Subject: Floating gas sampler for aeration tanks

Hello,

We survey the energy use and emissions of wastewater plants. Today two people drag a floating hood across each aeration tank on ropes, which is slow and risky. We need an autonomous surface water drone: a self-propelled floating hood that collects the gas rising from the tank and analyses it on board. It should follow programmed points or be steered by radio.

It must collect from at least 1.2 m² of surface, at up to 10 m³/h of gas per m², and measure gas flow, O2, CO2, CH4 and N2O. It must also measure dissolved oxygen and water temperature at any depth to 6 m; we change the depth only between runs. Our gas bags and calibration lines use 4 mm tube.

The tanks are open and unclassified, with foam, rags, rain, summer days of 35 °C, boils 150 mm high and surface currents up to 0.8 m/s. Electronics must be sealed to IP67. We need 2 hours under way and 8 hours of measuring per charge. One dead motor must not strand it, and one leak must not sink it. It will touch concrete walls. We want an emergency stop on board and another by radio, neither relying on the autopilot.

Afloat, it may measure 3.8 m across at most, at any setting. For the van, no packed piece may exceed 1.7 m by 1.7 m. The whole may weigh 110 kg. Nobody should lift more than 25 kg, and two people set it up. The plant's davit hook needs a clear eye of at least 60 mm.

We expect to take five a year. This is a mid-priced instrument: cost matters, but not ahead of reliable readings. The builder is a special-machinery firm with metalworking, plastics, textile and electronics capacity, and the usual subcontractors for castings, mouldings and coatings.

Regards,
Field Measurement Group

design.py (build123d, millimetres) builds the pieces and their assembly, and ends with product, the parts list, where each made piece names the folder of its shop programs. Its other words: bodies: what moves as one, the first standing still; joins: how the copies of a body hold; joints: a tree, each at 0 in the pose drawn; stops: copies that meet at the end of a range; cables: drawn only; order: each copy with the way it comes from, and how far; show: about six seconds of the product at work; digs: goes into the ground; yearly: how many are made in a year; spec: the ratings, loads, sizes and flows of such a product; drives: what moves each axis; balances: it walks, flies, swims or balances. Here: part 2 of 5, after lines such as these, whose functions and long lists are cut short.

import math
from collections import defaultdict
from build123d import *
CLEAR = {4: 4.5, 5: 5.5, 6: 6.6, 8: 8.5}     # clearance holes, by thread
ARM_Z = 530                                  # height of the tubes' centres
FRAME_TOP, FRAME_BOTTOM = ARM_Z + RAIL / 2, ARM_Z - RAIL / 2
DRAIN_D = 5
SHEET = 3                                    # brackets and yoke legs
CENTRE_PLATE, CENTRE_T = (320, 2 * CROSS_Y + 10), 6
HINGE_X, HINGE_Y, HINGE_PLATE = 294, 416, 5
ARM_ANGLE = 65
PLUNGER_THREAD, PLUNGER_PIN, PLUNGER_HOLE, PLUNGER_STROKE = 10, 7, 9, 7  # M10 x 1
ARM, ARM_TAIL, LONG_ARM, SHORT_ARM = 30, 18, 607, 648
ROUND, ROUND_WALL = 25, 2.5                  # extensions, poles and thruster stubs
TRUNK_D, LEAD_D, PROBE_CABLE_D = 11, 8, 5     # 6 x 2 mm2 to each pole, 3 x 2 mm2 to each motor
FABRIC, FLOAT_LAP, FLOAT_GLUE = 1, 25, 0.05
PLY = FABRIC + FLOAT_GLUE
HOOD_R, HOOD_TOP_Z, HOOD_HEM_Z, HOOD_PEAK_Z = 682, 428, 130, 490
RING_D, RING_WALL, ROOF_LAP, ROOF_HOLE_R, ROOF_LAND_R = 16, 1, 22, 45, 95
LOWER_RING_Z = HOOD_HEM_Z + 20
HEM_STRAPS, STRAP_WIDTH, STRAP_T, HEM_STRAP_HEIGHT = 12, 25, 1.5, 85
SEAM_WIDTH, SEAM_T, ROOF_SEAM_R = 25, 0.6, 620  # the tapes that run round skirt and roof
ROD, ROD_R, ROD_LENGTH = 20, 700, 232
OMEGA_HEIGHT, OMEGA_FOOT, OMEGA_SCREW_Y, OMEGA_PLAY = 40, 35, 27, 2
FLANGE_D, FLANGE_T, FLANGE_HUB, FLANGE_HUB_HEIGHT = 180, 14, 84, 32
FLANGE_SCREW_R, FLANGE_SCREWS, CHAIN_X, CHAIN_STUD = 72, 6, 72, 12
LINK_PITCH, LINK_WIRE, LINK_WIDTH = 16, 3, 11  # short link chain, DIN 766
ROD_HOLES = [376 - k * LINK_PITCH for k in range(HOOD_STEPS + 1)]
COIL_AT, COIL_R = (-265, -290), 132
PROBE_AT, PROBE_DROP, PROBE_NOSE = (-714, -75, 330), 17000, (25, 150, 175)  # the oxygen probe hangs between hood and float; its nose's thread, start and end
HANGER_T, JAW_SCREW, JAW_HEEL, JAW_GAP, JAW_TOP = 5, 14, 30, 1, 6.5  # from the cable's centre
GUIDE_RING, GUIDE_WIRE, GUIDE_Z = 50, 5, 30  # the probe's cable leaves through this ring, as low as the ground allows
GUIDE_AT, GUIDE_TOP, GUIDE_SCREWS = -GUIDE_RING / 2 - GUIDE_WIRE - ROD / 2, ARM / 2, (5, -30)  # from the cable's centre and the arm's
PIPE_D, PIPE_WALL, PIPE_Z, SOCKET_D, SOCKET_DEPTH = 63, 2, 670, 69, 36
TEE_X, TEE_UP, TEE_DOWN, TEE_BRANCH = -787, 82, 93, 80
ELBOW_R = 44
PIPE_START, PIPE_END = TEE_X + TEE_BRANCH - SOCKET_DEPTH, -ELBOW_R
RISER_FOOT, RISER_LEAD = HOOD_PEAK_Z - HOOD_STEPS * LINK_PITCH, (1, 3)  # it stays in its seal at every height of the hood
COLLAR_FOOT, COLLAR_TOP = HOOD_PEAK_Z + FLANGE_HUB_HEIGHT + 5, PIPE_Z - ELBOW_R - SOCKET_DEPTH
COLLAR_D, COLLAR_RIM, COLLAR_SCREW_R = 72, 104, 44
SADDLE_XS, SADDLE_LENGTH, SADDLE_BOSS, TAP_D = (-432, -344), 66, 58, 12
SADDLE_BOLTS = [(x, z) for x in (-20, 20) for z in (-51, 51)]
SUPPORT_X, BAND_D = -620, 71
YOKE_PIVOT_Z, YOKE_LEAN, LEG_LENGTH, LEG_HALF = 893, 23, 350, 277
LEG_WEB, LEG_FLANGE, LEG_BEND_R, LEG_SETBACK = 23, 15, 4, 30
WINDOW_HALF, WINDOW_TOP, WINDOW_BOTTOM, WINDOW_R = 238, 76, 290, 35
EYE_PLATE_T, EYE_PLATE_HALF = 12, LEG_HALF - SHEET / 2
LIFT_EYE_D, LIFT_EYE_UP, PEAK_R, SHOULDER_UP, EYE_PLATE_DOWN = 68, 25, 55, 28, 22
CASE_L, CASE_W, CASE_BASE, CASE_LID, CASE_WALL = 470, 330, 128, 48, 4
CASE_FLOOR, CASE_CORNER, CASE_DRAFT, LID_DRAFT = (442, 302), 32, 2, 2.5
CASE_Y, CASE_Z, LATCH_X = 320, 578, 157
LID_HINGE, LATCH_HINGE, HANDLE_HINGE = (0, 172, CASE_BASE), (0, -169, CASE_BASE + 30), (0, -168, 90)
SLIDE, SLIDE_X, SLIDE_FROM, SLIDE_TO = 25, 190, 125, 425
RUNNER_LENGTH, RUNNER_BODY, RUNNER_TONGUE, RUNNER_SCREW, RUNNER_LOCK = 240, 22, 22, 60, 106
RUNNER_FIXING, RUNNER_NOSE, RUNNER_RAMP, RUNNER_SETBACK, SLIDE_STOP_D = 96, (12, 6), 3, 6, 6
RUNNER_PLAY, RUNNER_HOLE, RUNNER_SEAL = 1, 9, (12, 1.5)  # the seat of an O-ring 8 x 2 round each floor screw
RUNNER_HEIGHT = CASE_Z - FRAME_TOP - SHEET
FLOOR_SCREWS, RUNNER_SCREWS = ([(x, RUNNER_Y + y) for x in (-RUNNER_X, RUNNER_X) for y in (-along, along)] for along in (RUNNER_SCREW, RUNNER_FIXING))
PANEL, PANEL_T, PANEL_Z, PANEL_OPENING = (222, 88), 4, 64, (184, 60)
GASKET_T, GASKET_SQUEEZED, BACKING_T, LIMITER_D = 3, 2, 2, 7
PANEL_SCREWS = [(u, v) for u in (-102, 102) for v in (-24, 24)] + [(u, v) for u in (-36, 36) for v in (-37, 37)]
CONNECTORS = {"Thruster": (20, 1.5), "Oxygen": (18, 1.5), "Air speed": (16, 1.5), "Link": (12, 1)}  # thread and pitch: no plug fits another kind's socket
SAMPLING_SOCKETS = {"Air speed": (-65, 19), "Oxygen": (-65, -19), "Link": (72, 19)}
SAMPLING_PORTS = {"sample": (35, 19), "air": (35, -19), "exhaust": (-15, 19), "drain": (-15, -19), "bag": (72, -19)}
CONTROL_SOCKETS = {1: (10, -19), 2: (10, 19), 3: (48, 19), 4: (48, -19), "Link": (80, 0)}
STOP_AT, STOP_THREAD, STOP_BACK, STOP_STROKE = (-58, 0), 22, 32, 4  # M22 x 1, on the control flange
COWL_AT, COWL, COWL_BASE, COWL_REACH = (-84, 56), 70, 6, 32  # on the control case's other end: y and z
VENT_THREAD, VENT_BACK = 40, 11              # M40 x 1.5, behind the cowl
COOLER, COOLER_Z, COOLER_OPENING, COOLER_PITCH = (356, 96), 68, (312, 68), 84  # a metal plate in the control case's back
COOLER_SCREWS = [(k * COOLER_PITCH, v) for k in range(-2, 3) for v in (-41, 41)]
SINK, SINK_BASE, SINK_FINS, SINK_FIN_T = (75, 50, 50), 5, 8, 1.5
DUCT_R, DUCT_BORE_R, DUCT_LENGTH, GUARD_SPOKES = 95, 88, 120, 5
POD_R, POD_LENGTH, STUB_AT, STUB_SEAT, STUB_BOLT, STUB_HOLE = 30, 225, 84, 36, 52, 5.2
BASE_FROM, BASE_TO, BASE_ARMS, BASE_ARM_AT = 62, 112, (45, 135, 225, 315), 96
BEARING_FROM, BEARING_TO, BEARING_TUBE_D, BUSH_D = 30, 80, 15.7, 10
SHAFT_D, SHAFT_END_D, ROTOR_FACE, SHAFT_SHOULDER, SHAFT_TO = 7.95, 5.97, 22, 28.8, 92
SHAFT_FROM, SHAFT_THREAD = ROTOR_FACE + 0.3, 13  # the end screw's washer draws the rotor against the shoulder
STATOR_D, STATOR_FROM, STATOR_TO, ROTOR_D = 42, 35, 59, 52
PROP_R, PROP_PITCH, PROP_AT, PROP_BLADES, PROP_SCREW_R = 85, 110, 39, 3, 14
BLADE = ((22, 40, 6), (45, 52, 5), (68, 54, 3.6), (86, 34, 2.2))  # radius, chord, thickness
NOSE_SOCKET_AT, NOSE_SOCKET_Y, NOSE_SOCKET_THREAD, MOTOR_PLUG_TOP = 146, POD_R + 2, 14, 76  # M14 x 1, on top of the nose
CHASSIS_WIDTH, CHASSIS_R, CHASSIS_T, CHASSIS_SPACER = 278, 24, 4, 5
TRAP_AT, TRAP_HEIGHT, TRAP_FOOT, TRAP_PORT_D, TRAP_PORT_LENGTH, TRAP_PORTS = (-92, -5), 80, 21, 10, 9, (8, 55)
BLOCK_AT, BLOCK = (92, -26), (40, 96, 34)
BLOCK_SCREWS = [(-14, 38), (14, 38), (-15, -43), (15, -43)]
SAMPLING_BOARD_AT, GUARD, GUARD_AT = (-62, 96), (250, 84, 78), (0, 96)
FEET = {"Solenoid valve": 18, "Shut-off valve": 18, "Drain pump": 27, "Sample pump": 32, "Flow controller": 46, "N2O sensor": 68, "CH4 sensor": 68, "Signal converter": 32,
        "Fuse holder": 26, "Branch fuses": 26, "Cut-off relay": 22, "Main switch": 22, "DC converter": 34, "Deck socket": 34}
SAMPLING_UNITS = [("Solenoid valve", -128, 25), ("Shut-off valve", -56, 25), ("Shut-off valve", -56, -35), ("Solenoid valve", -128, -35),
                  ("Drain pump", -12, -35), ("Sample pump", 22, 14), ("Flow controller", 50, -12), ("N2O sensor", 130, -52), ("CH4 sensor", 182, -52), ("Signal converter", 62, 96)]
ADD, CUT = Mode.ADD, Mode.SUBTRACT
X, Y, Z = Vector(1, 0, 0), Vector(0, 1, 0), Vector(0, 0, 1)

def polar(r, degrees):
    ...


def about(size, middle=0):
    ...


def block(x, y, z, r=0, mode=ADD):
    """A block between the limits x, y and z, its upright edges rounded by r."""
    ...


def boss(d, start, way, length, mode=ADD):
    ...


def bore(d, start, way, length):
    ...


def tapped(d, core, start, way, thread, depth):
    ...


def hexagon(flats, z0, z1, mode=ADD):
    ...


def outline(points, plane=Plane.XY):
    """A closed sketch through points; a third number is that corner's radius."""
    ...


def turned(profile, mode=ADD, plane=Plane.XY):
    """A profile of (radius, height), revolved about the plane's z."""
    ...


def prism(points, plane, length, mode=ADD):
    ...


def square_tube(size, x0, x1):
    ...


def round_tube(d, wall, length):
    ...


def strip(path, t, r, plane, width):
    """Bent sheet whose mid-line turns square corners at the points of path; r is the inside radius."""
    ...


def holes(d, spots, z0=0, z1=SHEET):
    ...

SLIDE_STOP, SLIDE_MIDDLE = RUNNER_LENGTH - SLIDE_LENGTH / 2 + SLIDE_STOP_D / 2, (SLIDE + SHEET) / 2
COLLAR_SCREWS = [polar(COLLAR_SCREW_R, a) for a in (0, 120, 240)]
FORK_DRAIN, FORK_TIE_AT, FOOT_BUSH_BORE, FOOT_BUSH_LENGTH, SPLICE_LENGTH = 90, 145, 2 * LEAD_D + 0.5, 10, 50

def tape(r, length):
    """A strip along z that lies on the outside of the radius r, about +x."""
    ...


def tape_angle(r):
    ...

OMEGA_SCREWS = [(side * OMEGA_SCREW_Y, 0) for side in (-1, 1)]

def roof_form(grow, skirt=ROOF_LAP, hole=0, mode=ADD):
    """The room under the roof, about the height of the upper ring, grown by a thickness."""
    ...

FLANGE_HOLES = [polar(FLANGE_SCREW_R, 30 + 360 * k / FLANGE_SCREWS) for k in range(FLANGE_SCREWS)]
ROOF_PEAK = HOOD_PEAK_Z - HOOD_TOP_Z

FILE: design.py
def rod_bearing(angle):
    """The bearing of a long arm's hood rod from the hood's centre."""
    pivot = Vector(HINGE_X, HINGE_Y)
    b = pivot.dot(polar(1, angle))
    along = math.sqrt(b * b + ROD_R ** 2 - pivot.length ** 2) - b
    at = pivot + polar(along, angle)
    return math.degrees(math.atan2(at.Y, at.X))


ROD_BEARING = rod_bearing(ARM_ANGLE)
ROD_BEARINGS = (ROD_BEARING, 180 - ROD_BEARING, 180 + ROD_BEARING, 360 - ROD_BEARING, 0, 180)
SKIRT_HEIGHT, SKIRT_HOLE = HOOD_TOP_Z - HOOD_HEM_Z, 6


def make_hood_skirt():
    with BuildPart() as p:
        round_tube(2 * HOOD_R, FABRIC, SKIRT_HEIGHT)
        for bearing in ROD_BEARINGS:
            for y, _ in OMEGA_SCREWS:
                bore(SKIRT_HOLE, polar(HOOD_R - 5, bearing) + polar(y, bearing + 90) + Z * (ROD_HOLES[0] - HOOD_HEM_Z), polar(1, bearing), 10)
    return p.part


SKIRT_TAPE, SKIRT_SEAM = (HOOD_R + FLOAT_GLUE, SKIRT_HEIGHT - ROOF_LAP), 90  # the seam's bearing


def make_skirt_tape():
    return tape(*SKIRT_TAPE)


def make_skirt_band():
    """It runs round the skirt above the straps, from one edge of the skirt tape to the other."""
    r, gap, top = HOOD_R + FLOAT_GLUE, tape_angle(HOOD_R), HEM_STRAP_HEIGHT + SEAM_WIDTH
    with BuildPart() as p:
        section = outline([(r, HEM_STRAP_HEIGHT), (r + SEAM_T, HEM_STRAP_HEIGHT), (r + SEAM_T, top), (r, top)], Plane.XZ.rotated((0, 0, gap / 2)))
        revolve(section, Axis.Z, 360 - gap)
    return p.part


def make_roof_band():
    with BuildPart() as p:
        roof_form(PLY + SEAM_T, hole=ROOF_HOLE_R)
        roof_form(PLY, mode=CUT)
        boss(2 * (ROOF_SEAM_R + SEAM_WIDTH), (0, 0, 0), Z, ROOF_PEAK, Mode.INTERSECT)
        holes(2 * ROOF_SEAM_R, [(0, 0)], 0, ROOF_PEAK)
    return p.part


def make_hem_strap():
    """It is bonded to both faces of the skirt, and holds the lower ring in the hem."""
    t, inner, ring, top = STRAP_T, HOOD_R - FABRIC, LOWER_RING_Z - HOOD_HEM_Z, HEM_STRAP_HEIGHT
    back, angle = inner - RING_D, math.degrees(STRAP_WIDTH / HOOD_R)
    loop = [(HOOD_R, top), (HOOD_R, 0), (back, 0, 6), (back, ring + 6, 8), (inner, ring + 40), (inner, top),
            (inner - t, top), (inner - t, ring + 40.5), (back - t, ring + 6.5, 8), (back - t, -t, 6 + t), (HOOD_R + t, -t, t), (HOOD_R + t, top)]
    with BuildPart() as p:
        revolve(outline(loop, Plane.XZ.rotated((0, 0, -angle / 2))), Axis.Z, angle)
    return p.part


OMEGA_CROWN, OMEGA_SIDE = ROD_R + ROD / 2 + OMEGA_PLAY - HOOD_R, ROD / 2 + OMEGA_PLAY + SHEET


def make_omega_support():
    """A hat section with its feet on z = 0. The plunger stands in its side, where no float is in the hand's way."""
    side, foot, crown = OMEGA_SIDE - SHEET / 2, SHEET / 2, OMEGA_CROWN + SHEET / 2
    with BuildPart() as p:
        strip([(-OMEGA_FOOT, foot), (-side, foot), (-side, crown), (side, crown), (side, foot), (OMEGA_FOOT, foot)], SHEET, SHEET, Plane.XZ, OMEGA_HEIGHT)
        holes(CLEAR[5], OMEGA_SCREWS)
        bore(PLUNGER_THREAD, (-OMEGA_SIDE, 0, ROD_R - HOOD_R), X, SHEET)
    return p.part


PIPE_SEAT, SEAL_AT = PIPE_D / 2 + 0.2, FLANGE_HUB_HEIGHT - 9
FLANGE_PROFILE = [(PIPE_SEAT, 0), (FLANGE_D / 2, 0), (FLANGE_D / 2, FLANGE_T), (FLANGE_HUB / 2, FLANGE_T), (FLANGE_HUB / 2, FLANGE_HUB_HEIGHT), (PIPE_SEAT + 1, FLANGE_HUB_HEIGHT), (PIPE_SEAT, FLANGE_HUB_HEIGHT - 1)]
SEAL_GROOVE = (PIPE_D / 2 + 2.45, 4)         # radius and width, for an O-ring 63 x 3


def make_hood_flange():
    with BuildPart() as p:
        turned(FLANGE_PROFILE)
        bore(2 * SEAL_GROOVE[0], (0, 0, SEAL_AT - SEAL_GROOVE[1] / 2), Z, SEAL_GROOVE[1])
        holes(CLEAR[5], FLANGE_HOLES, 0, FLANGE_T)
        holes(6, [(-CHAIN_X, 0), (CHAIN_X, 0)], 0, FLANGE_T)
    return p.part


CLAMP_RING_BORE, CLAMP_RING_T = 124, 5


def make_flange_ring():
    with BuildPart() as p:
        round_tube(FLANGE_D, (FLANGE_D - CLAMP_RING_BORE) / 2, CLAMP_RING_T)
        holes(5, FLANGE_HOLES, 0, CLAMP_RING_T)
    return p.part


CHAIN_LOCKED = FRAME_TOP + CENTRE_T + SHEET + LINK_PITCH / 2 + LINK_WIRE


def make_hood_chain():
    """An eye bolt M6 and the first five links; the third lies on the lock plate."""
    third = CHAIN_LOCKED - HOOD_PEAK_Z - FLANGE_T
    eye = third - 2 * LINK_PITCH - LINK_PITCH / 2 + 1.8
    with BuildPart() as p:
        boss(6, (0, 0, 0), -Z, CHAIN_STUD)
        boss(14, (0, 0, 0), Z, 4)
        with Locations(Plane.XZ.shift_origin((0, 0, eye / 2 + 1.2))):
            Torus(eye / 2 - 1.2, 2)
        for k in range(5):
            plane = Plane((0, 0, third + (k - 2) * LINK_PITCH), x_dir=Z, z_dir=Y if k % 2 else X)
            with BuildSketch(plane.offset(-LINK_WIRE / 2)):
                SlotOverall(LINK_PITCH + 2 * LINK_WIRE, LINK_WIDTH)
                SlotOverall(LINK_PITCH, LINK_WIDTH - 2 * LINK_WIRE, mode=CUT)
            extrude(amount=LINK_WIRE)
    return p.part


def make_cable_coil():
    """The spare turns of the oxygen probe's cable."""
    with BuildPart() as p:
        with BuildSketch(Plane.XZ):
            with Locations([(COIL_R - 4 - 7 * i - 3 * abs(k - 1.5), 4 + 7 * k) for i in range(3) for k in range(4)]):
                Circle(4)
            with Locations((COIL_R - 14, 14.5)):
                Rectangle(13, 20)
        revolve()
    return p.part


def make_coil_strap():
    """A hook-and-loop strap over the coil's turns, its ends bonded to the roof"""
    foot, top = STRAP_T / 2, 29 + STRAP_T / 2
    with BuildPart() as p:
        strip([(COIL_R - 48, foot), (COIL_R - 28, foot), (COIL_R - 28, top), (COIL_R, top), (COIL_R, foot), (COIL_R + 20, foot)], STRAP_T, 3, Plane.XZ, STRAP_WIDTH)
    return p.part


HANGER_SCREWS = [(GUIDE_AT, -z) for z in GUIDE_SCREWS]


def make_probe_hanger():
    """The fixed half of the cable clamp, with a tab for the cable guide. It stands out from the arm along x; y is down, and the cable runs along its face at x = 0."""
    root, half, tab = PROBE_AT[1] + ARM / 2, ARM / 2, 10 - GUIDE_SCREWS[1]
    left, right = about(ROD + 2, GUIDE_AT)
    with BuildPart() as p:
        prism([(root, 3 - half), (left, -half, 20), (JAW_HEEL, -half, 2), (JAW_HEEL, half, 2), (right, half, 8), (right, tab, 6), (left, tab, 6), (left, half + 6, 8), (root, half - 3)], Plane.XY, HANGER_T)
        holes(6, [(JAW_SCREW, 0)], 0, HANGER_T)
        holes(5, HANGER_SCREWS, 0, HANGER_T)
    return p.part


GUIDE_LENGTH = ARM_Z + GUIDE_TOP - GUIDE_Z + 1  # its cut end stays above the ring's underside, off the cable
GUIDE_HOLES, GUIDE_ACCESS = [(GUIDE_TOP - z, 0) for z in GUIDE_SCREWS], 10  # the screws' heads pass the outer wall, and clamp only the wall on the hanger


def make_cable_guide():
    """It hangs from its top at x = 0, and takes the cable down to the ring. However far it trails under way, the cable then passes under the thrusters"""
    with BuildPart() as p:
        square_tube(ROD, 0, GUIDE_LENGTH)
        holes(CLEAR[5], GUIDE_HOLES, -ROD, 0)
        holes(GUIDE_ACCESS, GUIDE_HOLES, 0, ROD)
    return p.part


def make_guide_ring():
    """The probe and its sinker pass through it"""
    with BuildPart() as p:
        Torus((GUIDE_RING + GUIDE_WIRE) / 2, GUIDE_WIRE / 2)
    return p.part


def make_cable_jaw():
    """Drawn about the cable. It rocks on its heel, and the knob presses its groove up to JAW_GAP into the cable."""
    r = PROBE_CABLE_D / 2
    face = JAW_GAP - r
    with BuildPart() as p:
        prism([(-8, face), (JAW_HEEL - 5, face), (JAW_HEEL - 5, -r), (JAW_HEEL + 0.4, -r), (JAW_HEEL + 0.4, -r - HANGER_T), (JAW_HEEL + 4, -r - HANGER_T), (JAW_HEEL + 4, JAW_TOP, 3), (-8, JAW_TOP, 3)], Plane.XZ.offset(-ARM / 2), ARM)
        turned([(0, -ARM / 2), (r + 1.5, -ARM / 2), (r, 4 - ARM / 2), (r, ARM / 2 - 4), (r + 1.5, ARM / 2), (0, ARM / 2)], CUT, Plane.XZ)
        block(about(2 * r), about(ARM), (face, 0), mode=CUT)
        holes(CLEAR[6], [(JAW_SCREW, 0)], face, JAW_TOP)
    return p.part


def make_oxygen_probe():
    d, start, end = PROBE_NOSE
    with BuildPart() as p:
        turned([(0, 0), (5, 0), (7, -25), (14, -30), (14, -start), (d / 2, -start), (d / 2, -end, 3), (0, -end)])
    return p.part


def make_probe_sinker():
    """A weighted guard on the probe's nose: it draws the cable down through the guide's ring"""
    with BuildPart() as p:
        turned([(0, 0), (17, 0), (20, -6), (20, -100, 8), (0, -100)])
        bore(PROBE_NOSE[0], (0, 0, 0), -Z, 48)
        for way in (X, Y):
            bore(16, -way * 20 - Z * 36, way, 40)
    return p.part


# ---------------------------------------------------------------- collection pipe
PIPE_LENGTH, RISER_LENGTH = PIPE_END - PIPE_START, PIPE_Z - ELBOW_R - RISER_FOOT
PIPE_BORE = PIPE_D - 2 * PIPE_WALL


def make_collection_pipe():
    with BuildPart() as p:
        round_tube(PIPE_D, PIPE_WALL, PIPE_LENGTH)
        for x in SADDLE_XS:
            bore(TAP_D, (0, 0, x - PIPE_START), -Y, PIPE_D)
    return p.part


def make_riser():
    with BuildPart() as p:
        round_tube(PIPE_D, PIPE_WALL, RISER_LENGTH)
        turned([(PIPE_D / 2 - RISER_LEAD[0], 0), (PIPE_D / 2, 0), (PIPE_D / 2, RISER_LEAD[1])], CUT)
    return p.part


def make_pipe_elbow():
    with BuildPart() as p:
        with BuildSketch(Plane.XY.offset(-ELBOW_R)):
            Circle(SOCKET_D / 2 - 1)
            Circle(PIPE_BORE / 2, mode=CUT)
        revolve(axis=Axis((-ELBOW_R, 0, -ELBOW_R), -Y), revolution_arc=90)
        for way in (-X, -Z):
            boss(SOCKET_D if way == -X else SOCKET_D + 1, way * ELBOW_R, way, SOCKET_DEPTH)
            bore(PIPE_D + 0.2, way * ELBOW_R, way, SOCKET_DEPTH)
    return p.part


def make_pipe_tee():
    with BuildPart() as p:
        turned([(0, -TEE_DOWN), (PIPE_D / 2, -TEE_DOWN), (PIPE_D / 2, 24), (SOCKET_D / 2, 30), (SOCKET_D / 2, TEE_UP), (0, TEE_UP)])
        boss(PIPE_D - 1, (0, 0, 0), X, TEE_BRANCH - SOCKET_DEPTH)
        boss(SOCKET_D, (TEE_BRANCH - SOCKET_DEPTH - 4, 0, 0), X, SOCKET_DEPTH + 4)
        bore(PIPE_BORE, (0, 0, -TEE_DOWN), Z, TEE_DOWN + TEE_UP)
        bore(PIPE_D + 0.2, (0, 0, 34), Z, TEE_UP)
        bore(PIPE_BORE - 1, (0, 0, 0), X, TEE_BRANCH)
        bore(PIPE_D + 0.2, (TEE_BRANCH, 0, 0), -X, SOCKET_DEPTH)
    return p.part


COLLAR_HEIGHT, COLLAR_SEAT, COLLAR_RIM_T = COLLAR_TOP - COLLAR_FOOT, FRAME_TOP + CENTRE_T - COLLAR_FOOT, 6
COLLAR_PROFILE = [(PIPE_SEAT, 0), (COLLAR_D / 2, 0), (COLLAR_D / 2, COLLAR_SEAT), (COLLAR_RIM / 2, COLLAR_SEAT), (COLLAR_RIM / 2, COLLAR_SEAT + COLLAR_RIM_T),
                  (COLLAR_D / 2, COLLAR_SEAT + COLLAR_RIM_T), (COLLAR_D / 2, COLLAR_HEIGHT), (PIPE_SEAT + 1, COLLAR_HEIGHT), (PIPE_SEAT, COLLAR_HEIGHT - 1)]


def make_pipe_collar():
    with BuildPart() as p:
        turned(COLLAR_PROFILE)
        holes(CLEAR[4], COLLAR_SCREWS, COLLAR_SEAT, COLLAR_SEAT + COLLAR_RIM_T)
    return p.part


def make_pipe_support():
    """A cradle for the pipe, open to the side that the arm folds away from; its fork sits astride the arm."""
    seat, half, r = ARM_Z + ARM / 2 - PIPE_Z, ARM / 2 + 0.25, BAND_D / 2
    with BuildPart() as p:
        prism([(-12, -r, 3), (-12, seat + 24, 10), (-half - 9, seat + 9, 6), (-half - 9, seat - 38, 2), (-half, seat - 38, 2), (-half, seat, 2), (half, seat, 2),
               (half, seat - 38, 2), (half + 9, seat - 38, 2), (half + 9, seat + 9, 6), (12, seat + 24, 10), (12, -r - 20, 10), (r + 14, -26, 20), (r + 14, r + 18, 4), (r, r + 18, 4), (r, 0), (0, -r)], Plane.XY, SHEET)
        holes(BAND_D, [(0, 0)])
    return p.part


def make_pipe_band():
    with BuildPart() as p:
        round_tube(BAND_D, (BAND_D - PIPE_D) / 2 + 0.75, 12)
    return p.part


def saddle_half():
    """Half a pipe saddle, on the -y side of the pipe."""
    boss(PIPE_D + 20, (-SADDLE_LENGTH / 2, 0, 0), X, SADDLE_LENGTH)
    prism([(x * SADDLE_LENGTH / 2, z * 63, 12) for x, z in ((-1, -1), (1, -1), (1, 1), (-1, 1))], Plane.XZ, 13)
    for x in (-SADDLE_LENGTH / 2 + 1, SADDLE_LENGTH / 2 - 5):
        boss(PIPE_D + 28, (x, 0, 0), X, 4)
    block(about(100), (-1, 60), about(140), mode=CUT)
    bore(PIPE_D, (-SADDLE_LENGTH / 2, 0, 0), X, SADDLE_LENGTH)
    for x, z in SADDLE_BOLTS:
        bore(CLEAR[6], (x, 0, z), -Y, 14)


def make_saddle_back():
    with BuildPart() as p:
        saddle_half()
    return p.part


def make_saddle_branch():
    with BuildPart() as p:
        saddle_half()
        boss(36, (0, -PIPE_D / 2 - 1, 0), -Y, SADDLE_BOSS - PIPE_D / 2 - 1)
        bore(16, (0, -SADDLE_BOSS, 0), Y, 14)
        bore(TAP_D, (0, 0, 0), -Y, SADDLE_BOSS)
    return p.part


GLAND_SEAL, GLAND_SEAL_AT = (13, 7), 11


def make_probe_gland():
    with BuildPart() as p:
        boss(16, (0, 0, 0), -Z, 8)
        hexagon(20, 0, 4)
        turned([(0, 4), (8, 4), (8, 7), (10, 7), (10, 22, 4), (0, 22)])
        bore(8.3, (0, 0, -8), Z, 30)
        bore(GLAND_SEAL[0], (0, 0, GLAND_SEAL_AT), Z, GLAND_SEAL[1])
    return p.part


def make_gland_seal():
    """The cap nut squeezes it onto the probe."""
    with BuildPart() as p:
        round_tube(GLAND_SEAL[0], (GLAND_SEAL[0] - 7) / 2, GLAND_SEAL[1])
    return p.part


def make_air_speed_probe():
    """Its tip stands on the pipe's axis."""
    with BuildPart() as p:
        turned([(0, -4), (4, -4, 1), (4, 84), (8, 84), (8, 112, 2), (0, 112)])
        bore(4, (-5, 0, 2), X, 10)
    return p.part


def push_in(d, length, flats):
    """A push-in fitting for 4 mm tube, on a thread of d."""
    with BuildPart() as p:
        boss(d, (0, 0, 0), -Z, length)
        hexagon(flats, 0, 5)
        turned([(0, 5), (4.5, 5), (4.5, 13), (3, 13), (3, 14), (4.5, 14), (4.5, 15), (0, 15)])
        bore(2.5, (0, 0, -length), Z, length + 5)
        bore(4, (0, 0, 5), Z, 10)
    return p.part


def make_sample_tap():
    return push_in(16, 8, 20)


# ---------------------------------------------------------------- lifting yoke
def make_yoke_leg():
    """It hangs down z from the top pivot; the flanges turn toward +y."""
    half, web = LEG_HALF + SHEET / 2, SHEET / 2 - LEG_WEB
    with BuildPart() as p:
        strip([(-half, LEG_FLANGE), (-half, web), (half, web), (half, LEG_FLANGE)], SHEET, LEG_BEND_R, Plane.XY.offset(-LEG_LENGTH / 2), LEG_LENGTH - 2 * LEG_SETBACK)
        for x in (-LEG_HALF - SHEET, LEG_HALF):
            with BuildSketch(Plane.YZ.offset(x)):
                with Locations((0, -LEG_LENGTH / 2)):
                    SlotCenterToCenter(LEG_LENGTH, 2 * LEG_FLANGE, rotation=90)
            extrude(amount=SHEET)
        for z in (0, -LEG_LENGTH):
            bore(CLEAR[8], (-2 * LEG_HALF, 0, z), X, 4 * LEG_HALF)
        prism([(x, -z, WINDOW_R) for x, z in ((-WINDOW_HALF, WINDOW_TOP), (-WINDOW_HALF, WINDOW_BOTTOM), (WINDOW_HALF, WINDOW_BOTTOM), (WINDOW_HALF, WINDOW_TOP))], Plane.XZ, LEG_WEB, CUT)
    return p.part


PEAK_SLOPE, YOKE_THREAD = 29, 22


def make_eye_plate():
    """Drawn about the pivot line."""
    apex = LIFT_EYE_UP + PEAK_R / math.cos(math.radians(PEAK_SLOPE))
    knee = (apex - SHOULDER_UP) / math.tan(math.radians(PEAK_SLOPE))
    h = EYE_PLATE_HALF
    with BuildPart() as p:
        prism([(-h, -EYE_PLATE_DOWN, 3), (h, -EYE_PLATE_DOWN, 3), (h, SHOULDER_UP, 3), (knee, SHOULDER_UP, 200), (0, apex, PEAK_R), (-knee, SHOULDER_UP, 200), (-h, SHOULDER_UP, 3)], Plane.XY, EYE_PLATE_T)
        holes(LIFT_EYE_D, [(0, LIFT_EYE_UP)], 0, EYE_PLATE_T)
        for side in (-1, 1):
            tapped(8, 6.8, (side * h, 0, EYE_PLATE_T / 2), -side * X, YOKE_THREAD, YOKE_THREAD + 5)
    return p.part


def make_yoke_spacer():
    with BuildPart() as p:
        round_tube(24, (24 - CLEAR[8]) / 2, SHEET)
    return p.part


def star_knob(d, stud, length):
    with BuildPart() as p:
        turned([(0, -length), (stud / 2, -length), (stud / 2, 0), (d / 4, 0), (d / 4, d / 4), (d / 2, d / 3), (d / 2, 0.6 * d, 3), (0, 0.6 * d)])
        holes(d / 3, [polar(0.58 * d, 360 * k / 7) for k in range(7)], d / 4, d)
    return p.part


def make_yoke_knob():
    return star_knob(36, 8, 14)


def make_lock_knob():
    return star_knob(25, 6, 10)


def make_jaw_knob():
    return star_knob(25, 6, 16)


# ---------------------------------------------------------------- thruster (z forward, y up)
BASE_ARM_R, NOSE_SPIGOT, NOSE_SCREW_AT = DUCT_BORE_R - 0.2, 12, BASE_TO - 6
ROOM_R, WEB, NUT_POCKET, COLLAR_AT = POD_R - 3, (64, 69), 5, BEARING_TO + 1.2
LEAD_AT, NOSE_BOSS_D, NOSE_BOSS_T, NOSE_SOCKET_BACK = Vector(-6.5, -14), 24, 8, 13  # where the motor's lead passes the web


def make_duct():
    """A foil ring with a spoked guard across its outlet."""
    with BuildPart() as p:
        turned([(DUCT_BORE_R + 1, 0), (DUCT_BORE_R + 4, 0), (DUCT_R, 50), (DUCT_R, DUCT_LENGTH, 3), (DUCT_BORE_R + 1, DUCT_LENGTH, 2.5), (DUCT_BORE_R, DUCT_LENGTH - 12), (DUCT_BORE_R, 14)])
        turned([(POD_R - 4, 0), (POD_R, 0), (POD_R, 8), (POD_R - 4, 8)])
        for k in range(GUARD_SPOKES):
            prism([(POD_R - 2, -1.5), (DUCT_BORE_R + 2, -1.5), (DUCT_BORE_R + 2, 1.5), (POD_R - 2, 1.5)], Plane.XY.rotated((0, 0, 90 + 360 * k / GUARD_SPOKES)), 8)
        bore(ROUND + 0.6, (0, DUCT_BORE_R - 5, STUB_AT), Y, 20)
        for angle in BASE_ARMS:
            bore(3.9, polar(DUCT_BORE_R - 2, angle) + Z * BASE_ARM_AT, polar(1, angle), 20)
            bore(7.5, polar(DUCT_R - 2.5, angle) + Z * BASE_ARM_AT, polar(1, angle), 20)
    return p.part


def make_stator_base():
    """The pod's middle: four arms to the duct, the bearing tube, and the socket for the stub."""
    with BuildPart() as p:
        for angle in BASE_ARMS:
            plane = Plane((0, 0, 0), x_dir=polar(1, angle), z_dir=polar(1, angle - 90))
            prism([(POD_R - 2, BASE_FROM + 4), (DUCT_R, BASE_ARM_AT - 8), (DUCT_R, BASE_ARM_AT + 8), (POD_R - 2, BASE_ARM_AT + 2)], plane.offset(-2), 4)
            turned([(0, DUCT_BORE_R - 22), (4.5, DUCT_BORE_R - 14), (4.5, DUCT_R), (0, DUCT_R)], plane=Plane(Z * BASE_ARM_AT, z_dir=polar(1, angle)))
        boss(2 * BASE_ARM_R, (0, 0, 0), Z, DUCT_LENGTH, Mode.INTERSECT)
        boss(2 * POD_R, (0, 0, BASE_FROM), Z, BASE_TO - BASE_FROM)
        boss(ROUND + 9, (0, 0, STUB_AT), Y, STUB_BOLT + 14)
        boss(14, (0, STUB_BOLT, BASE_FROM), Z, STUB_AT + 18 - BASE_FROM)
        bore(2 * ROOM_R, (0, 0, WEB[1]), Z, BASE_TO)
        bore(2 * ROOM_R, (0, 0, BASE_FROM), Z, WEB[0] - BASE_FROM)
        boss(BEARING_TUBE_D, (0, 0, BEARING_FROM), Z, BEARING_TO - BEARING_FROM)
        boss(BEARING_TUBE_D + 4, (0, 0, STATOR_TO), Z, WEB[0] - STATOR_TO)
        bore(BUSH_D, (0, 0, BEARING_FROM), Z, BEARING_TO - BEARING_FROM)
        bore(ROUND + 0.5, (0, STUB_SEAT, STUB_AT), Y, DUCT_R)
        bore(DRAIN_D + 1, (0, 12, COLLAR_AT + 4), Y, STUB_SEAT)  # the key reaches the collar's screw here
        block(about(9, LEAD_AT.X), (-24, -10), (BASE_FROM, WEB[1]), 4, CUT)
        bore(CLEAR[5], (0, STUB_BOLT, BASE_FROM), Z, 50)
        prism([polar(4.75, 60 * k) + Y * STUB_BOLT for k in range(6)], Plane.XY.offset(BASE_FROM), NUT_POCKET, CUT)
        for angle in BASE_ARMS:
            bore(2.8, polar(DUCT_R, angle) + Z * BASE_ARM_AT, -polar(1, angle), 20)
        for side in (-1, 1):
            bore(3.9, (side * POD_R, 0, NOSE_SCREW_AT), -side * X, 5)
    return p.part


def make_nose_cone():
    spigot, foot = ROOM_R - 0.2, BASE_TO - NOSE_SPIGOT
    with BuildPart() as p:
        turned([(0, foot), (spigot - 1, foot), (spigot, foot + 1), (spigot, BASE_TO), (POD_R, BASE_TO), (POD_R, POD_LENGTH - 42), (POD_R - 2, POD_LENGTH - 40), (POD_R - 2, POD_LENGTH, POD_R - 4), (0, POD_LENGTH)])
        turned([(0, foot), (spigot - 8, foot), (spigot - 8, BASE_TO), (POD_R - 2.5, BASE_TO + 9), (POD_R - 2.5, POD_LENGTH - 45), (POD_R - 4.5, POD_LENGTH - 42), (POD_R - 4.5, POD_LENGTH - 2.5, POD_R - 6.5), (0, POD_LENGTH - 2.5)], CUT)
        boss(NOSE_BOSS_D, (0, NOSE_SOCKET_Y, NOSE_SOCKET_AT), -Y, NOSE_BOSS_T)
        bore(NOSE_SOCKET_THREAD + 0.4, (0, NOSE_SOCKET_Y, NOSE_SOCKET_AT), -Y, NOSE_BOSS_T)
        bore(2.8, (-POD_R, 0, NOSE_SCREW_AT), X, 2 * POD_R)
        bore(4, (0, 0, BASE_TO + 20), -Y, POD_R)
    return p.part


def make_right_propeller():
    """The hub slips over the rotor. At 1200 rpm it takes 1 N m and gives about 85 N of thrust."""
    face = ROTOR_FACE - 4
    with BuildPart() as p:
        with BuildPart(mode=Mode.PRIVATE) as blade:
            for r, chord, thick in BLADE:
                lean = math.degrees(math.atan2(PROP_PITCH, 2 * math.pi * max(r, POD_R)))
                with BuildSketch(Plane.YZ.offset(r).shift_origin((r, 0, PROP_AT)).rotated((lean, 0, 0))):
                    with BuildLine():
                        nose, tail = (chord / 2, 0.45), (-chord / 2, 0.45)
                        ThreePointArc(nose, (0, thick / 2), tail)
                        Line(tail, (tail[0], -tail[1]))
                        ThreePointArc((tail[0], -tail[1]), (0, -thick / 2), (nose[0], -nose[1]))
                        Line((nose[0], -nose[1]), nose)
                    make_face()
            loft()
        with PolarLocations(0, PROP_BLADES):
            add(blade.part)
        boss(2 * PROP_R, (0, 0, 0), Z, BASE_FROM, Mode.INTERSECT)
        turned([(0, 1), (12, 4, 15), (POD_R, face), (POD_R, BASE_FROM - 1.5), (0, BASE_FROM - 1.5)])
        turned([(0, ROTOR_FACE), (ROTOR_D / 2 + 0.25, ROTOR_FACE), (ROTOR_D / 2 + 0.25, BASE_FROM - 2.5), (ROTOR_D / 2 + 1.15, BASE_FROM - 1.5), (0, BASE_FROM - 1.5)], CUT)
        screws = [(-PROP_SCREW_R, 0), (PROP_SCREW_R, 0)]
        holes(4.3, screws, 0, ROTOR_FACE)
        holes(8, screws, 0, ROTOR_FACE - 7)
        bore(10, (0, 0, ROTOR_FACE), -Z, 6)
    return p.part


def make_left_propeller():
    with BuildPart() as p:
        add(mirror(make_right_propeller(), Plane.XZ, mode=Mode.PRIVATE))
    return p.part


SHAFT_PROFILE = [(0, SHAFT_FROM), (SHAFT_END_D / 2 - 0.4, SHAFT_FROM), (SHAFT_END_D / 2, SHAFT_FROM + 0.8), (SHAFT_END_D / 2, SHAFT_SHOULDER), (SHAFT_D / 2, SHAFT_SHOULDER), (SHAFT_D / 2, SHAFT_TO - 0.5), (SHAFT_D / 2 - 0.5, SHAFT_TO), (0, SHAFT_TO)]


def make_motor_shaft():
    with BuildPart() as p:
        turned(SHAFT_PROFILE)
        tapped(4, 3.3, (0, 0, SHAFT_FROM), Z, SHAFT_THREAD, SHAFT_THREAD + 3)
    return p.part


def make_motor_stator():
    """Twelve wound teeth, coated against the water."""
    with BuildPart() as p:
        boss(STATOR_D, (0, 0, STATOR_FROM), Z, STATOR_TO - STATOR_FROM)
        with PolarLocations(STATOR_D / 2, 12):
            Box(5, 2, 2 * BASE_TO, mode=CUT)
        turned([(11, STATOR_FROM - 3, 1.5), (18, STATOR_FROM - 3, 1.5), (18, STATOR_TO + 3, 1.5), (11, STATOR_TO + 3, 1.5)])
        bore(16, (0, 0, STATOR_FROM), Z, STATOR_TO)
    return p.part


def make_motor_rotor():
    """Fourteen magnets in an iron bell."""
    gap, iron = STATOR_D / 2 + 0.6, ROTOR_D / 2 - 2
    with BuildPart() as p:
        turned([(gap, STATOR_FROM), (iron, STATOR_FROM), (iron, STATOR_TO), (gap, STATOR_TO)])
        with PolarLocations(iron, 14):
            Box(8, 1.5, 2 * BASE_TO, mode=CUT)
        turned([(3, ROTOR_FACE), (ROTOR_D / 2, ROTOR_FACE), (ROTOR_D / 2, STATOR_TO + 1), (iron, STATOR_TO + 1), (iron, ROTOR_FACE + 6), (7, ROTOR_FACE + 6), (7, SHAFT_SHOULDER), (3, SHAFT_SHOULDER)])
        holes(4, [(-PROP_SCREW_R, 0), (PROP_SCREW_R, 0)], ROTOR_FACE, ROTOR_FACE + 6)
    return p.part


def make_shaft_bearing():
    """A flanged polymer bush, 8 x 10 x 10, that the water lubricates."""
    with BuildPart() as p:
        turned([(4, -10), (BUSH_D / 2 - 0.3, -10), (BUSH_D / 2 + 0.04, -9.5), (BUSH_D / 2 + 0.04, 0), (7.5, 0), (7.5, 1), (4, 1)])
    return p.part


def make_shaft_collar():
    with BuildPart() as p:
        round_tube(16, 4, 8)
        bore(4, (0, 0, 4), Y, 8)
    return p.part


MOTOR_SOCKET_FRONT = 12


def make_motor_socket():
    with BuildPart() as p:
        boss(NOSE_SOCKET_THREAD, (0, 0, 0), -Z, NOSE_SOCKET_BACK)
        hexagon(18, 0, 3)
        boss(17, (0, 0, 3), Z, MOTOR_SOCKET_FRONT - 3)
        bore(NOSE_SOCKET_THREAD, (0, 0, 3), Z, MOTOR_SOCKET_FRONT)
    return p.part


def make_socket_nut():
    with BuildPart() as p:
        hexagon(17, 0, 3)
        holes(NOSE_SOCKET_THREAD, [(0, 0)], 0, 3)
    return p.part


def make_motor_plug():
    r, top = NOSE_SOCKET_THREAD / 2, MOTOR_PLUG_TOP - NOSE_SOCKET_Y - MOTOR_SOCKET_FRONT
    with BuildPart() as p:
        turned([(0, -8), (r, -8), (r, 0), (9, 0), (9, 12), (7.5, 14), (7.5, top - 8), (5.5, top), (0, top)])
    return p.part


def make_cable_splice():
    """It stands loose on the foot bush, and comes out downward with it."""
    with BuildPart() as p:
        boss(ROUND - 2 * ROUND_WALL - 1, (0, 0, 0), Z, SPLICE_LENGTH)
        chamfer(p.edges().group_by(Axis.Z)[-1], 1)
        holes(LEAD_D + 0.1, [(-4.2, 0), (4.2, 0)], 0, 24)
        bore(TRUNK_D + 0.2, (0, 0, SPLICE_LENGTH), -Z, 24)
    return p.part


# ---------------------------------------------------------------- cases (the front is -y)
def case_wall(z):
    """Half the length and half the width of the base at a height."""
    return [size / 2 + z * math.tan(math.radians(CASE_DRAFT)) for size in CASE_FLOOR]


def panel_plane(side, y=0, z=PANEL_Z):
    """On the outside of an end wall, with x along the wall."""
    return Plane((side * case_wall(z)[0], y, z), x_dir=side * Y, z_dir=(side * X).rotate(Axis.Y, side * CASE_DRAFT))


COWL_PLANE = panel_plane(-1, *COWL_AT)
COOLER_PLANE = Plane((0, case_wall(COOLER_Z)[1], COOLER_Z), x_dir=-X, z_dir=Y.rotate(Axis.X, -CASE_DRAFT))

def tub(z0, rim, corner, draft, edge, mode):
    """A drafted tub from the rim, of half sizes rim, to the height z0, where its edge is rounded."""
    with BuildPart(mode=Mode.PRIVATE) as shell:
        with BuildSketch(Plane(Z * CASE_BASE, x_dir=X, z_dir=Z * (z0 - CASE_BASE))):
            RectangleRounded(2 * rim[0], 2 * rim[1], corner)
        extrude(amount=abs(z0 - CASE_BASE), taper=draft)
        fillet(shell.edges().filter_by_position(Axis.Z, z0, z0), edge)
    add(shell.part, mode=mode)


def case_rim(z0, z1):
    """The rim, with its padlock corners."""
    a, b = CASE_L / 2, CASE_W / 2
    prism([(-a, -b - 8, 26), (-LATCH_X - 24, -b - 8), (-LATCH_X - 24, -b + 2), (LATCH_X + 24, -b + 2), (LATCH_X + 24, -b - 8), (a, -b - 8, 26), (a, b, 40), (-a, b, 40)], Plane.XY.offset(z0), z1 - z0)


def knuckle(x0, x1, z):
    """One knuckle of the lid's hinge, on a web from the rim at z."""
    boss(12, (x0, *LID_HINGE[1:]), X, x1 - x0)
    block((x0, x1), (CASE_W / 2 - 2, LID_HINGE[1]), z)


def wall_opening(plane, size, screws):
    with BuildSketch(plane) as cutout:
        RectangleRounded(*size, 8)
        with Locations(screws):
            Circle(LIMITER_D / 2 + 0.1)
    extrude(cutout.sketch, CASE_WALL + 2, both=True, mode=CUT)


HANDLE_XS, HINGE_XS = (76, 92, 108), (-130, 130)


def case_base(side, cooled=False):
    """It is bought whole; the maker cuts the openings and drills the screw holes"""
    inner = [half - CASE_WALL for half in case_wall(CASE_BASE)]
    front, grown = -case_wall(60)[1] + 2, CASE_CORNER + CASE_BASE * math.tan(math.radians(CASE_DRAFT))
    with BuildPart() as p:
        tub(0, case_wall(CASE_BASE), grown, CASE_DRAFT, 16, ADD)
        case_rim(CASE_BASE - 10, CASE_BASE)
        for hand in (-1, 1):
            for x in (hand * LATCH_X - 21, hand * LATCH_X + 21):
                prism([(front, 50), (-170, 84), (-170, CASE_BASE), (front, CASE_BASE)], Plane.YZ.offset(x - 2), 4)
            for x in HANDLE_XS:
                prism([(front, 78), (-173, 84, 3), (-173, 100, 3), (-163, CASE_BASE - 10), (front, CASE_BASE - 10)], Plane.YZ.offset(hand * x - 3), 6)
            boss(4, (hand * 62, *HANDLE_HINGE[1:]), hand * X, 60)
            knuckle(hand * HINGE_XS[1] - 30, hand * HINGE_XS[1] - 11, (CASE_BASE - 10, CASE_BASE - 1))
            knuckle(hand * HINGE_XS[1] + 11, hand * HINGE_XS[1] + 30, (CASE_BASE - 10, CASE_BASE - 1))
            boss(4, (hand * HINGE_XS[1] - 11, *LID_HINGE[1:]), X, 22)
        boss(38, (0, front, 84), -Y, 6)
        tub(CASE_WALL, inner, grown - CASE_WALL, CASE_DRAFT, 12, CUT)
        bore(12, (0, front - 6, 84), Y, 20)
        holes(CLEAR[5], FLOOR_SCREWS + RUNNER_SCREWS, 0, CASE_WALL)
        wall_opening(panel_plane(side), PANEL_OPENING, PANEL_SCREWS)
        if cooled:
            wall_opening(COOLER_PLANE, COOLER_OPENING, COOLER_SCREWS)
            bore(VENT_THREAD + 0.5, COWL_PLANE.origin + COWL_PLANE.z_dir, -COWL_PLANE.z_dir, CASE_WALL + 2)
    return p.part


def make_sampling_case():
    return case_base(-1)


def make_control_case():
    return case_base(1, cooled=True)


def make_case_lid():
    top, (a, b) = CASE_BASE + CASE_LID - 4, case_wall(CASE_BASE)
    with BuildPart() as p:
        tub(top, (a, b), 36, LID_DRAFT, 20, ADD)
        case_rim(CASE_BASE, CASE_BASE + 10)
        for hand in (-1, 1):
            block(about(380), about(34, hand * 92), (top - 2, top + 4), 12)
            for x in (hand * LATCH_X - 21, hand * LATCH_X + 21):
                prism([(-170, CASE_BASE), (-120, CASE_BASE), (-120, top + 2), (-152, top + 2, 12), (-174, top - 10, 5), (-174, CASE_BASE + 20)], Plane.YZ.offset(x - 2), 4)
            boss(4, (hand * LATCH_X - 19, *LATCH_HINGE[1:]), X, 38)
            knuckle(hand * HINGE_XS[1] - 10.5, hand * HINGE_XS[1] + 10.5, (CASE_BASE + 1, CASE_BASE + 6))
            bore(4.3, (hand * HINGE_XS[1] - 11, *LID_HINGE[1:]), X, 22)
        tub(top - CASE_WALL, (a - CASE_WALL, b - CASE_WALL), 32, LID_DRAFT, 16, CUT)
        with BuildSketch(Plane.XY.offset(CASE_BASE)):
            RectangleRounded(2 * a + 9, 2 * b + 9, 40.5)
            RectangleRounded(2 * a - 1, 2 * b - 1, 35.5, mode=CUT)
        extrude(amount=3.2, mode=CUT)
    return p.part


def make_lid_seal():
    a, b = case_wall(CASE_BASE)
    with BuildPart() as p:
        with BuildSketch():
            RectangleRounded(2 * a + 7.6, 2 * b + 7.6, 39.8)
            RectangleRounded(2 * a + 0.4, 2 * b + 0.4, 36.2, mode=CUT)
        extrude(amount=4)
    return p.part


def make_case_latch():
    """Drawn about its pin; its hook snaps under the base's rim."""
    hook = CASE_BASE - 10 - LATCH_HINGE[2]
    with BuildPart() as p:
        prism([(-6, 6, 5), (5, 6, 4), (5, -5), (0, -12), (0, hook - 0.1), (8.5, hook - 0.1), (8.5, hook - 2), (0, hook - 9), (-2, hook - 36), (-7, hook - 36), (-5, hook - 6), (-6, hook)], Plane.YZ.offset(-18), 36)
        for z in (-16, -30):
            block(about(36), (-7.5, -5), about(3, z))
        bore(4.3, (-18, 0, 0), X, 36)
    return p.part


def make_case_handle():
    with BuildPart() as p:
        prism([(-121, 6), (-121, -38, 10), (-62, -66, 30), (62, -66, 30), (121, -38, 10), (121, 6), (63, 6), (63, -44, 8), (-63, -44, 8), (-63, 6)], Plane.XZ.offset(-6), 13)
        for hand in (-1, 1):
            for x in HANDLE_XS:
                block(about(7, hand * x), (-10, 10), (-15, 10), mode=CUT)
                block(about(7, hand * x), (-10, -3), (-36, -20), mode=CUT)
        bore(4.3, (-130, 0, 0), X, 260)
        block(about(100), (-10, 10), (-60, -40), mode=CUT)
    return p.part


def make_handle_grip():
    with BuildPart() as p:
        prism([(-50, -60), (50, -60), (50, -45), (0, -38, 60), (-50, -45)], Plane.XZ.offset(-7), 15)
    return p.part


def make_purge_valve():
    with BuildPart() as p:
        turned([(0, -8), (6, -8), (6, 0), (16, 0), (16, 8, 2), (0, 9)])
        holes(4, [polar(17, 30 * k) for k in range(12)], 1, 10)
    return p.part


def make_padlock_guard():
    """It lies flat on the front of the rim."""
    with BuildPart() as p:
        block(about(22), (-1, 0), about(9))
    return p.part


RUNNER_TONGUE_HEIGHT, RUNNER_THREAD = SLIDE - 2 * SHEET - RUNNER_PLAY, 14
RUNNER_LOCK_Y = RUNNER_BODY / 2 + RUNNER_TONGUE + RUNNER_PLAY + SHEET - SLIDE_MIDDLE
RUNNER_TAPS = [(end * along, 0) for along in (RUNNER_FIXING, RUNNER_SCREW) for end in (-1, 1)]


def runner_plan(half, edge):
    """Clockwise; both noses taper on the slide's side."""
    run, rise = RUNNER_NOSE
    return [(-half, -RUNNER_BODY / 2), (-half, edge - rise), (run - half, edge), (half - run, edge), (half, edge - rise), (half, -RUNNER_BODY / 2)]


TONGUE_PLAN, BODY_PLAN = runner_plan(RUNNER_LENGTH / 2, RUNNER_BODY / 2 + RUNNER_TONGUE), runner_plan(RUNNER_LENGTH / 2 - RUNNER_SETBACK, RUNNER_BODY / 2)


def make_case_runner():
    """Its tongue, on the +y side, runs in the slide; the noses find it from 6 aside and 3 high or low."""
    with BuildPart() as p:
        prism(TONGUE_PLAN, Plane.XY, RUNNER_TONGUE_HEIGHT)
        for end in (-1, 1):
            x = end * RUNNER_LENGTH / 2
            for z, inward in ((0, RUNNER_RAMP), (RUNNER_TONGUE_HEIGHT, -RUNNER_RAMP)):
                prism([(x, z), (x - end * RUNNER_RAMP, z), (x, z + inward)], Plane.XZ.offset(-2 * RUNNER_TONGUE), 4 * RUNNER_TONGUE, CUT)
        prism(BODY_PLAN, Plane.XY.offset(RUNNER_TONGUE_HEIGHT), RUNNER_HEIGHT - RUNNER_TONGUE_HEIGHT)
        for x, y in RUNNER_TAPS:
            tapped(5, 4.2, (x, y, RUNNER_HEIGHT), -Z, RUNNER_THREAD, RUNNER_THREAD + 4)
            bore(RUNNER_SEAL[0], (x, y, RUNNER_HEIGHT), -Z, RUNNER_SEAL[1])
        holes(RUNNER_HOLE, [(end * RUNNER_LOCK, RUNNER_LOCK_Y) for end in (-1, 1)], 0, RUNNER_HEIGHT)
    return p.part


def panel_spots(side, spots):
    return [(side * u, v) for u, v in spots.values()]


def connector(socket):
    """The sockets that are numbered feed the thrusters."""
    return socket if socket in CONNECTORS else "Thruster"


# Place, thread and pitch of what screws into each flange
SAMPLING_THREADS = [*(((-u, v), *CONNECTORS[key]) for key, (u, v) in SAMPLING_SOCKETS.items()), *((spot, 10, 1) for spot in panel_spots(-1, SAMPLING_PORTS))]
CONTROL_THREADS = [*((spot, *CONNECTORS[connector(key)]) for key, spot in CONTROL_SOCKETS.items()), (STOP_AT, STOP_THREAD, 1)]


def flange(threads, size=PANEL, screws=PANEL_SCREWS):
    with BuildPart() as p:
        block(about(size[0]), about(size[1]), (0, PANEL_T), 10)
        holes(4, screws, 0, PANEL_T)
        for spot, d, _ in threads:
            holes(d, [spot], 0, PANEL_T)
    return p.part


def make_sampling_flange():
    return flange(SAMPLING_THREADS)


def make_control_flange():
    return flange(CONTROL_THREADS)


def make_cooling_plate():
    """It leads the speed controllers' heat out through the sealed case's wall"""
    return flange([], COOLER, COOLER_SCREWS)


def panel_frame(t, hole, size=PANEL, opening=PANEL_OPENING, screws=PANEL_SCREWS):
    with BuildPart() as p:
        block(about(size[0]), about(size[1]), (0, t), 10)
        block(about(opening[0]), about(opening[1]), (0, t), 8, CUT)
        holes(hole, screws, 0, t)
    return p.part


def make_flange_gasket():
    """Closed-cell EPDM sponge, squeezed by a third."""
    return panel_frame(GASKET_T, LIMITER_D)


def make_backing_frame():
    """It spreads the gasket's push over the inside of the wall"""
    return panel_frame(BACKING_T, CLEAR[4])


def make_cooler_gasket():
    return panel_frame(GASKET_T, LIMITER_D, COOLER, COOLER_OPENING, COOLER_SCREWS)


def make_cooler_frame():
    return panel_frame(BACKING_T, CLEAR[4], COOLER, COOLER_OPENING, COOLER_SCREWS)


def make_heat_sink():
    """Its fins stand upright, so that the air rises and the rain runs off between them"""
    wide, long, high = SINK
    with BuildPart() as p:
        block(about(wide), about(long), (0, SINK_BASE))
        with GridLocations((wide - SINK_FIN_T) / (SINK_FINS - 1), 0, SINK_FINS, 1):
            Box(SINK_FIN_T, long, high, align=(Align.CENTER, Align.CENTER, Align.MIN))
    return p.part


def make_limiter():
    """The screws tighten frame and flange on it, not on the plastic wall"""
    with BuildPart() as p:
        round_tube(LIMITER_D, (LIMITER_D - 4.3) / 2, CASE_WALL + GASKET_SQUEEZED)
    return p.part


SOCKET_BACK, SOCKET_FRONT, PLUG_LENGTH = 14, 16, 78


def panel_socket(kind):
    d = CONNECTORS[kind][0]
    with BuildPart() as p:
        boss(d, (0, 0, 0), -Z, SOCKET_BACK)
        hexagon(d + 7, 0, 4)
        boss(d + 6, (0, 0, 4), Z, SOCKET_FRONT - 4)
        bore(d, (0, 0, 4), Z, SOCKET_FRONT)
    return p.part


def cable_plug(kind):
    r = CONNECTORS[kind][0] / 2
    with BuildPart() as p:
        turned([(0, -10), (r, -10), (r, 0), (r + 3, 0), (r + 3, 3), (r + 4.5, 3), (r + 4.5, 30), (r + 3, 32), (r + 3, 52), (r + 1, 54), (r + 1, 64), (0.7 * r, PLUG_LENGTH), (0, PLUG_LENGTH)])
    return p.part


def make_thruster_socket():
    return panel_socket("Thruster")


def make_thruster_plug():
    return cable_plug("Thruster")


def make_oxygen_socket():
    return panel_socket("Oxygen")


def make_oxygen_plug():
    return cable_plug("Oxygen")


def make_air_speed_socket():
    return panel_socket("Air speed")


def make_air_speed_plug():
    return cable_plug("Air speed")


def make_link_socket():
    return panel_socket("Link")


def make_link_plug():
    return cable_plug("Link")


def make_plug_lock():
    d = CONNECTORS["Oxygen"][0] + 15
    with BuildPart() as p:
        round_tube(d, 3, 27)
        holes(4, [polar(d / 2 + 1, 36 * k) for k in range(10)], 0, 27)
    return p.part


def make_stop_switch():
    with BuildPart() as p:
        r = STOP_THREAD / 2
        turned([(0, -STOP_BACK), (r - 1.5, -STOP_BACK), (r - 1.5, -12), (r, -12), (r, 0), (15, 0), (15, 12, 2), (0, 12)])
        bore(16.2, (0, 0, 2), Z, 10)
    return p.part


def make_stop_button():
    """It latches when struck, and is turned to release."""
    with BuildPart() as p:
        turned([(0, 2 + STOP_STROKE), (8, 2 + STOP_STROKE), (8, 12 + STOP_STROKE), (20, 12 + STOP_STROKE), (20, 26, 5), (0, 29)])
    return p.part


def make_vent_cowl():
    """A rain cowl, open below, over a watertight membrane that evens the pressure and bursts if a pack gasses."""
    half, eaves = COWL / 2 - 3, COWL / 2 - 20
    with BuildPart() as p:
        for wall, mode in ((0, ADD), (2, CUT)):
            prism([(-half - wall, 0), (half - wall, 0), (half - wall, COWL_BASE), (eaves - wall / 2, COWL_REACH - wall, 5), (-half - wall, COWL_REACH - wall)], Plane.YZ.offset(wall - half), 2 * (half - wall), mode)
        block(about(COWL), about(COWL), (0, COWL_BASE), 4)
        boss(VENT_THREAD, (0, 0, 0), -Z, VENT_BACK)
        bore(VENT_THREAD - 6, (0, 0, -VENT_BACK), Z, VENT_BACK + COWL_BASE - 1)
    return p.part


def make_vent_nut():
    with BuildPart() as p:
        hexagon(VENT_THREAD + 8, 0, 6)
        holes(VENT_THREAD, [(0, 0)], 0, 6)
    return p.part


def make_bulkhead_fitting():
    with BuildPart() as p:
        boss(10, (0, 0, 0), -Z, SOCKET_BACK)
        hexagon(14, 0, 5)
        boss(9, (0, 0, 5), Z, 10)
        bore(4, (0, 0, -SOCKET_BACK), Z, SOCKET_BACK + 15)
    return p.part


# ---------------------------------------------------------------- inside the cases
def feet_of(units):
    return [(x, y + end * FEET[name]) for name, x, y in units for end in (-1, 1)]


def shifted(at, spots):
    return [(at[0] + x, at[1] + y) for x, y in spots]


def windows(limits):
    """Openings that lighten a plate, each between limits in x and y."""
    for x, y in limits:
        block(x, y, (0, CHASSIS_T), 8, CUT)


def chassis(x):
    block(x, about(CHASSIS_WIDTH), (0, CHASSIS_T), CHASSIS_R)
    holes(CLEAR[5], FLOOR_SCREWS, 0, CHASSIS_T)


GUARD_T, GUARD_FOOT = 1.5, 16
GUARD_SCREWS = [(side * (GUARD[0] / 2 + 10), y) for side in (-1, 1) for y in (-30, 30)]
TRAP_SCREWS = [(0, -TRAP_FOOT), (0, TRAP_FOOT)]
SAMPLING_TAPS = feet_of(SAMPLING_UNITS) + shifted(GUARD_AT, GUARD_SCREWS) + shifted(TRAP_AT, TRAP_SCREWS) + shifted(BLOCK_AT, BLOCK_SCREWS)
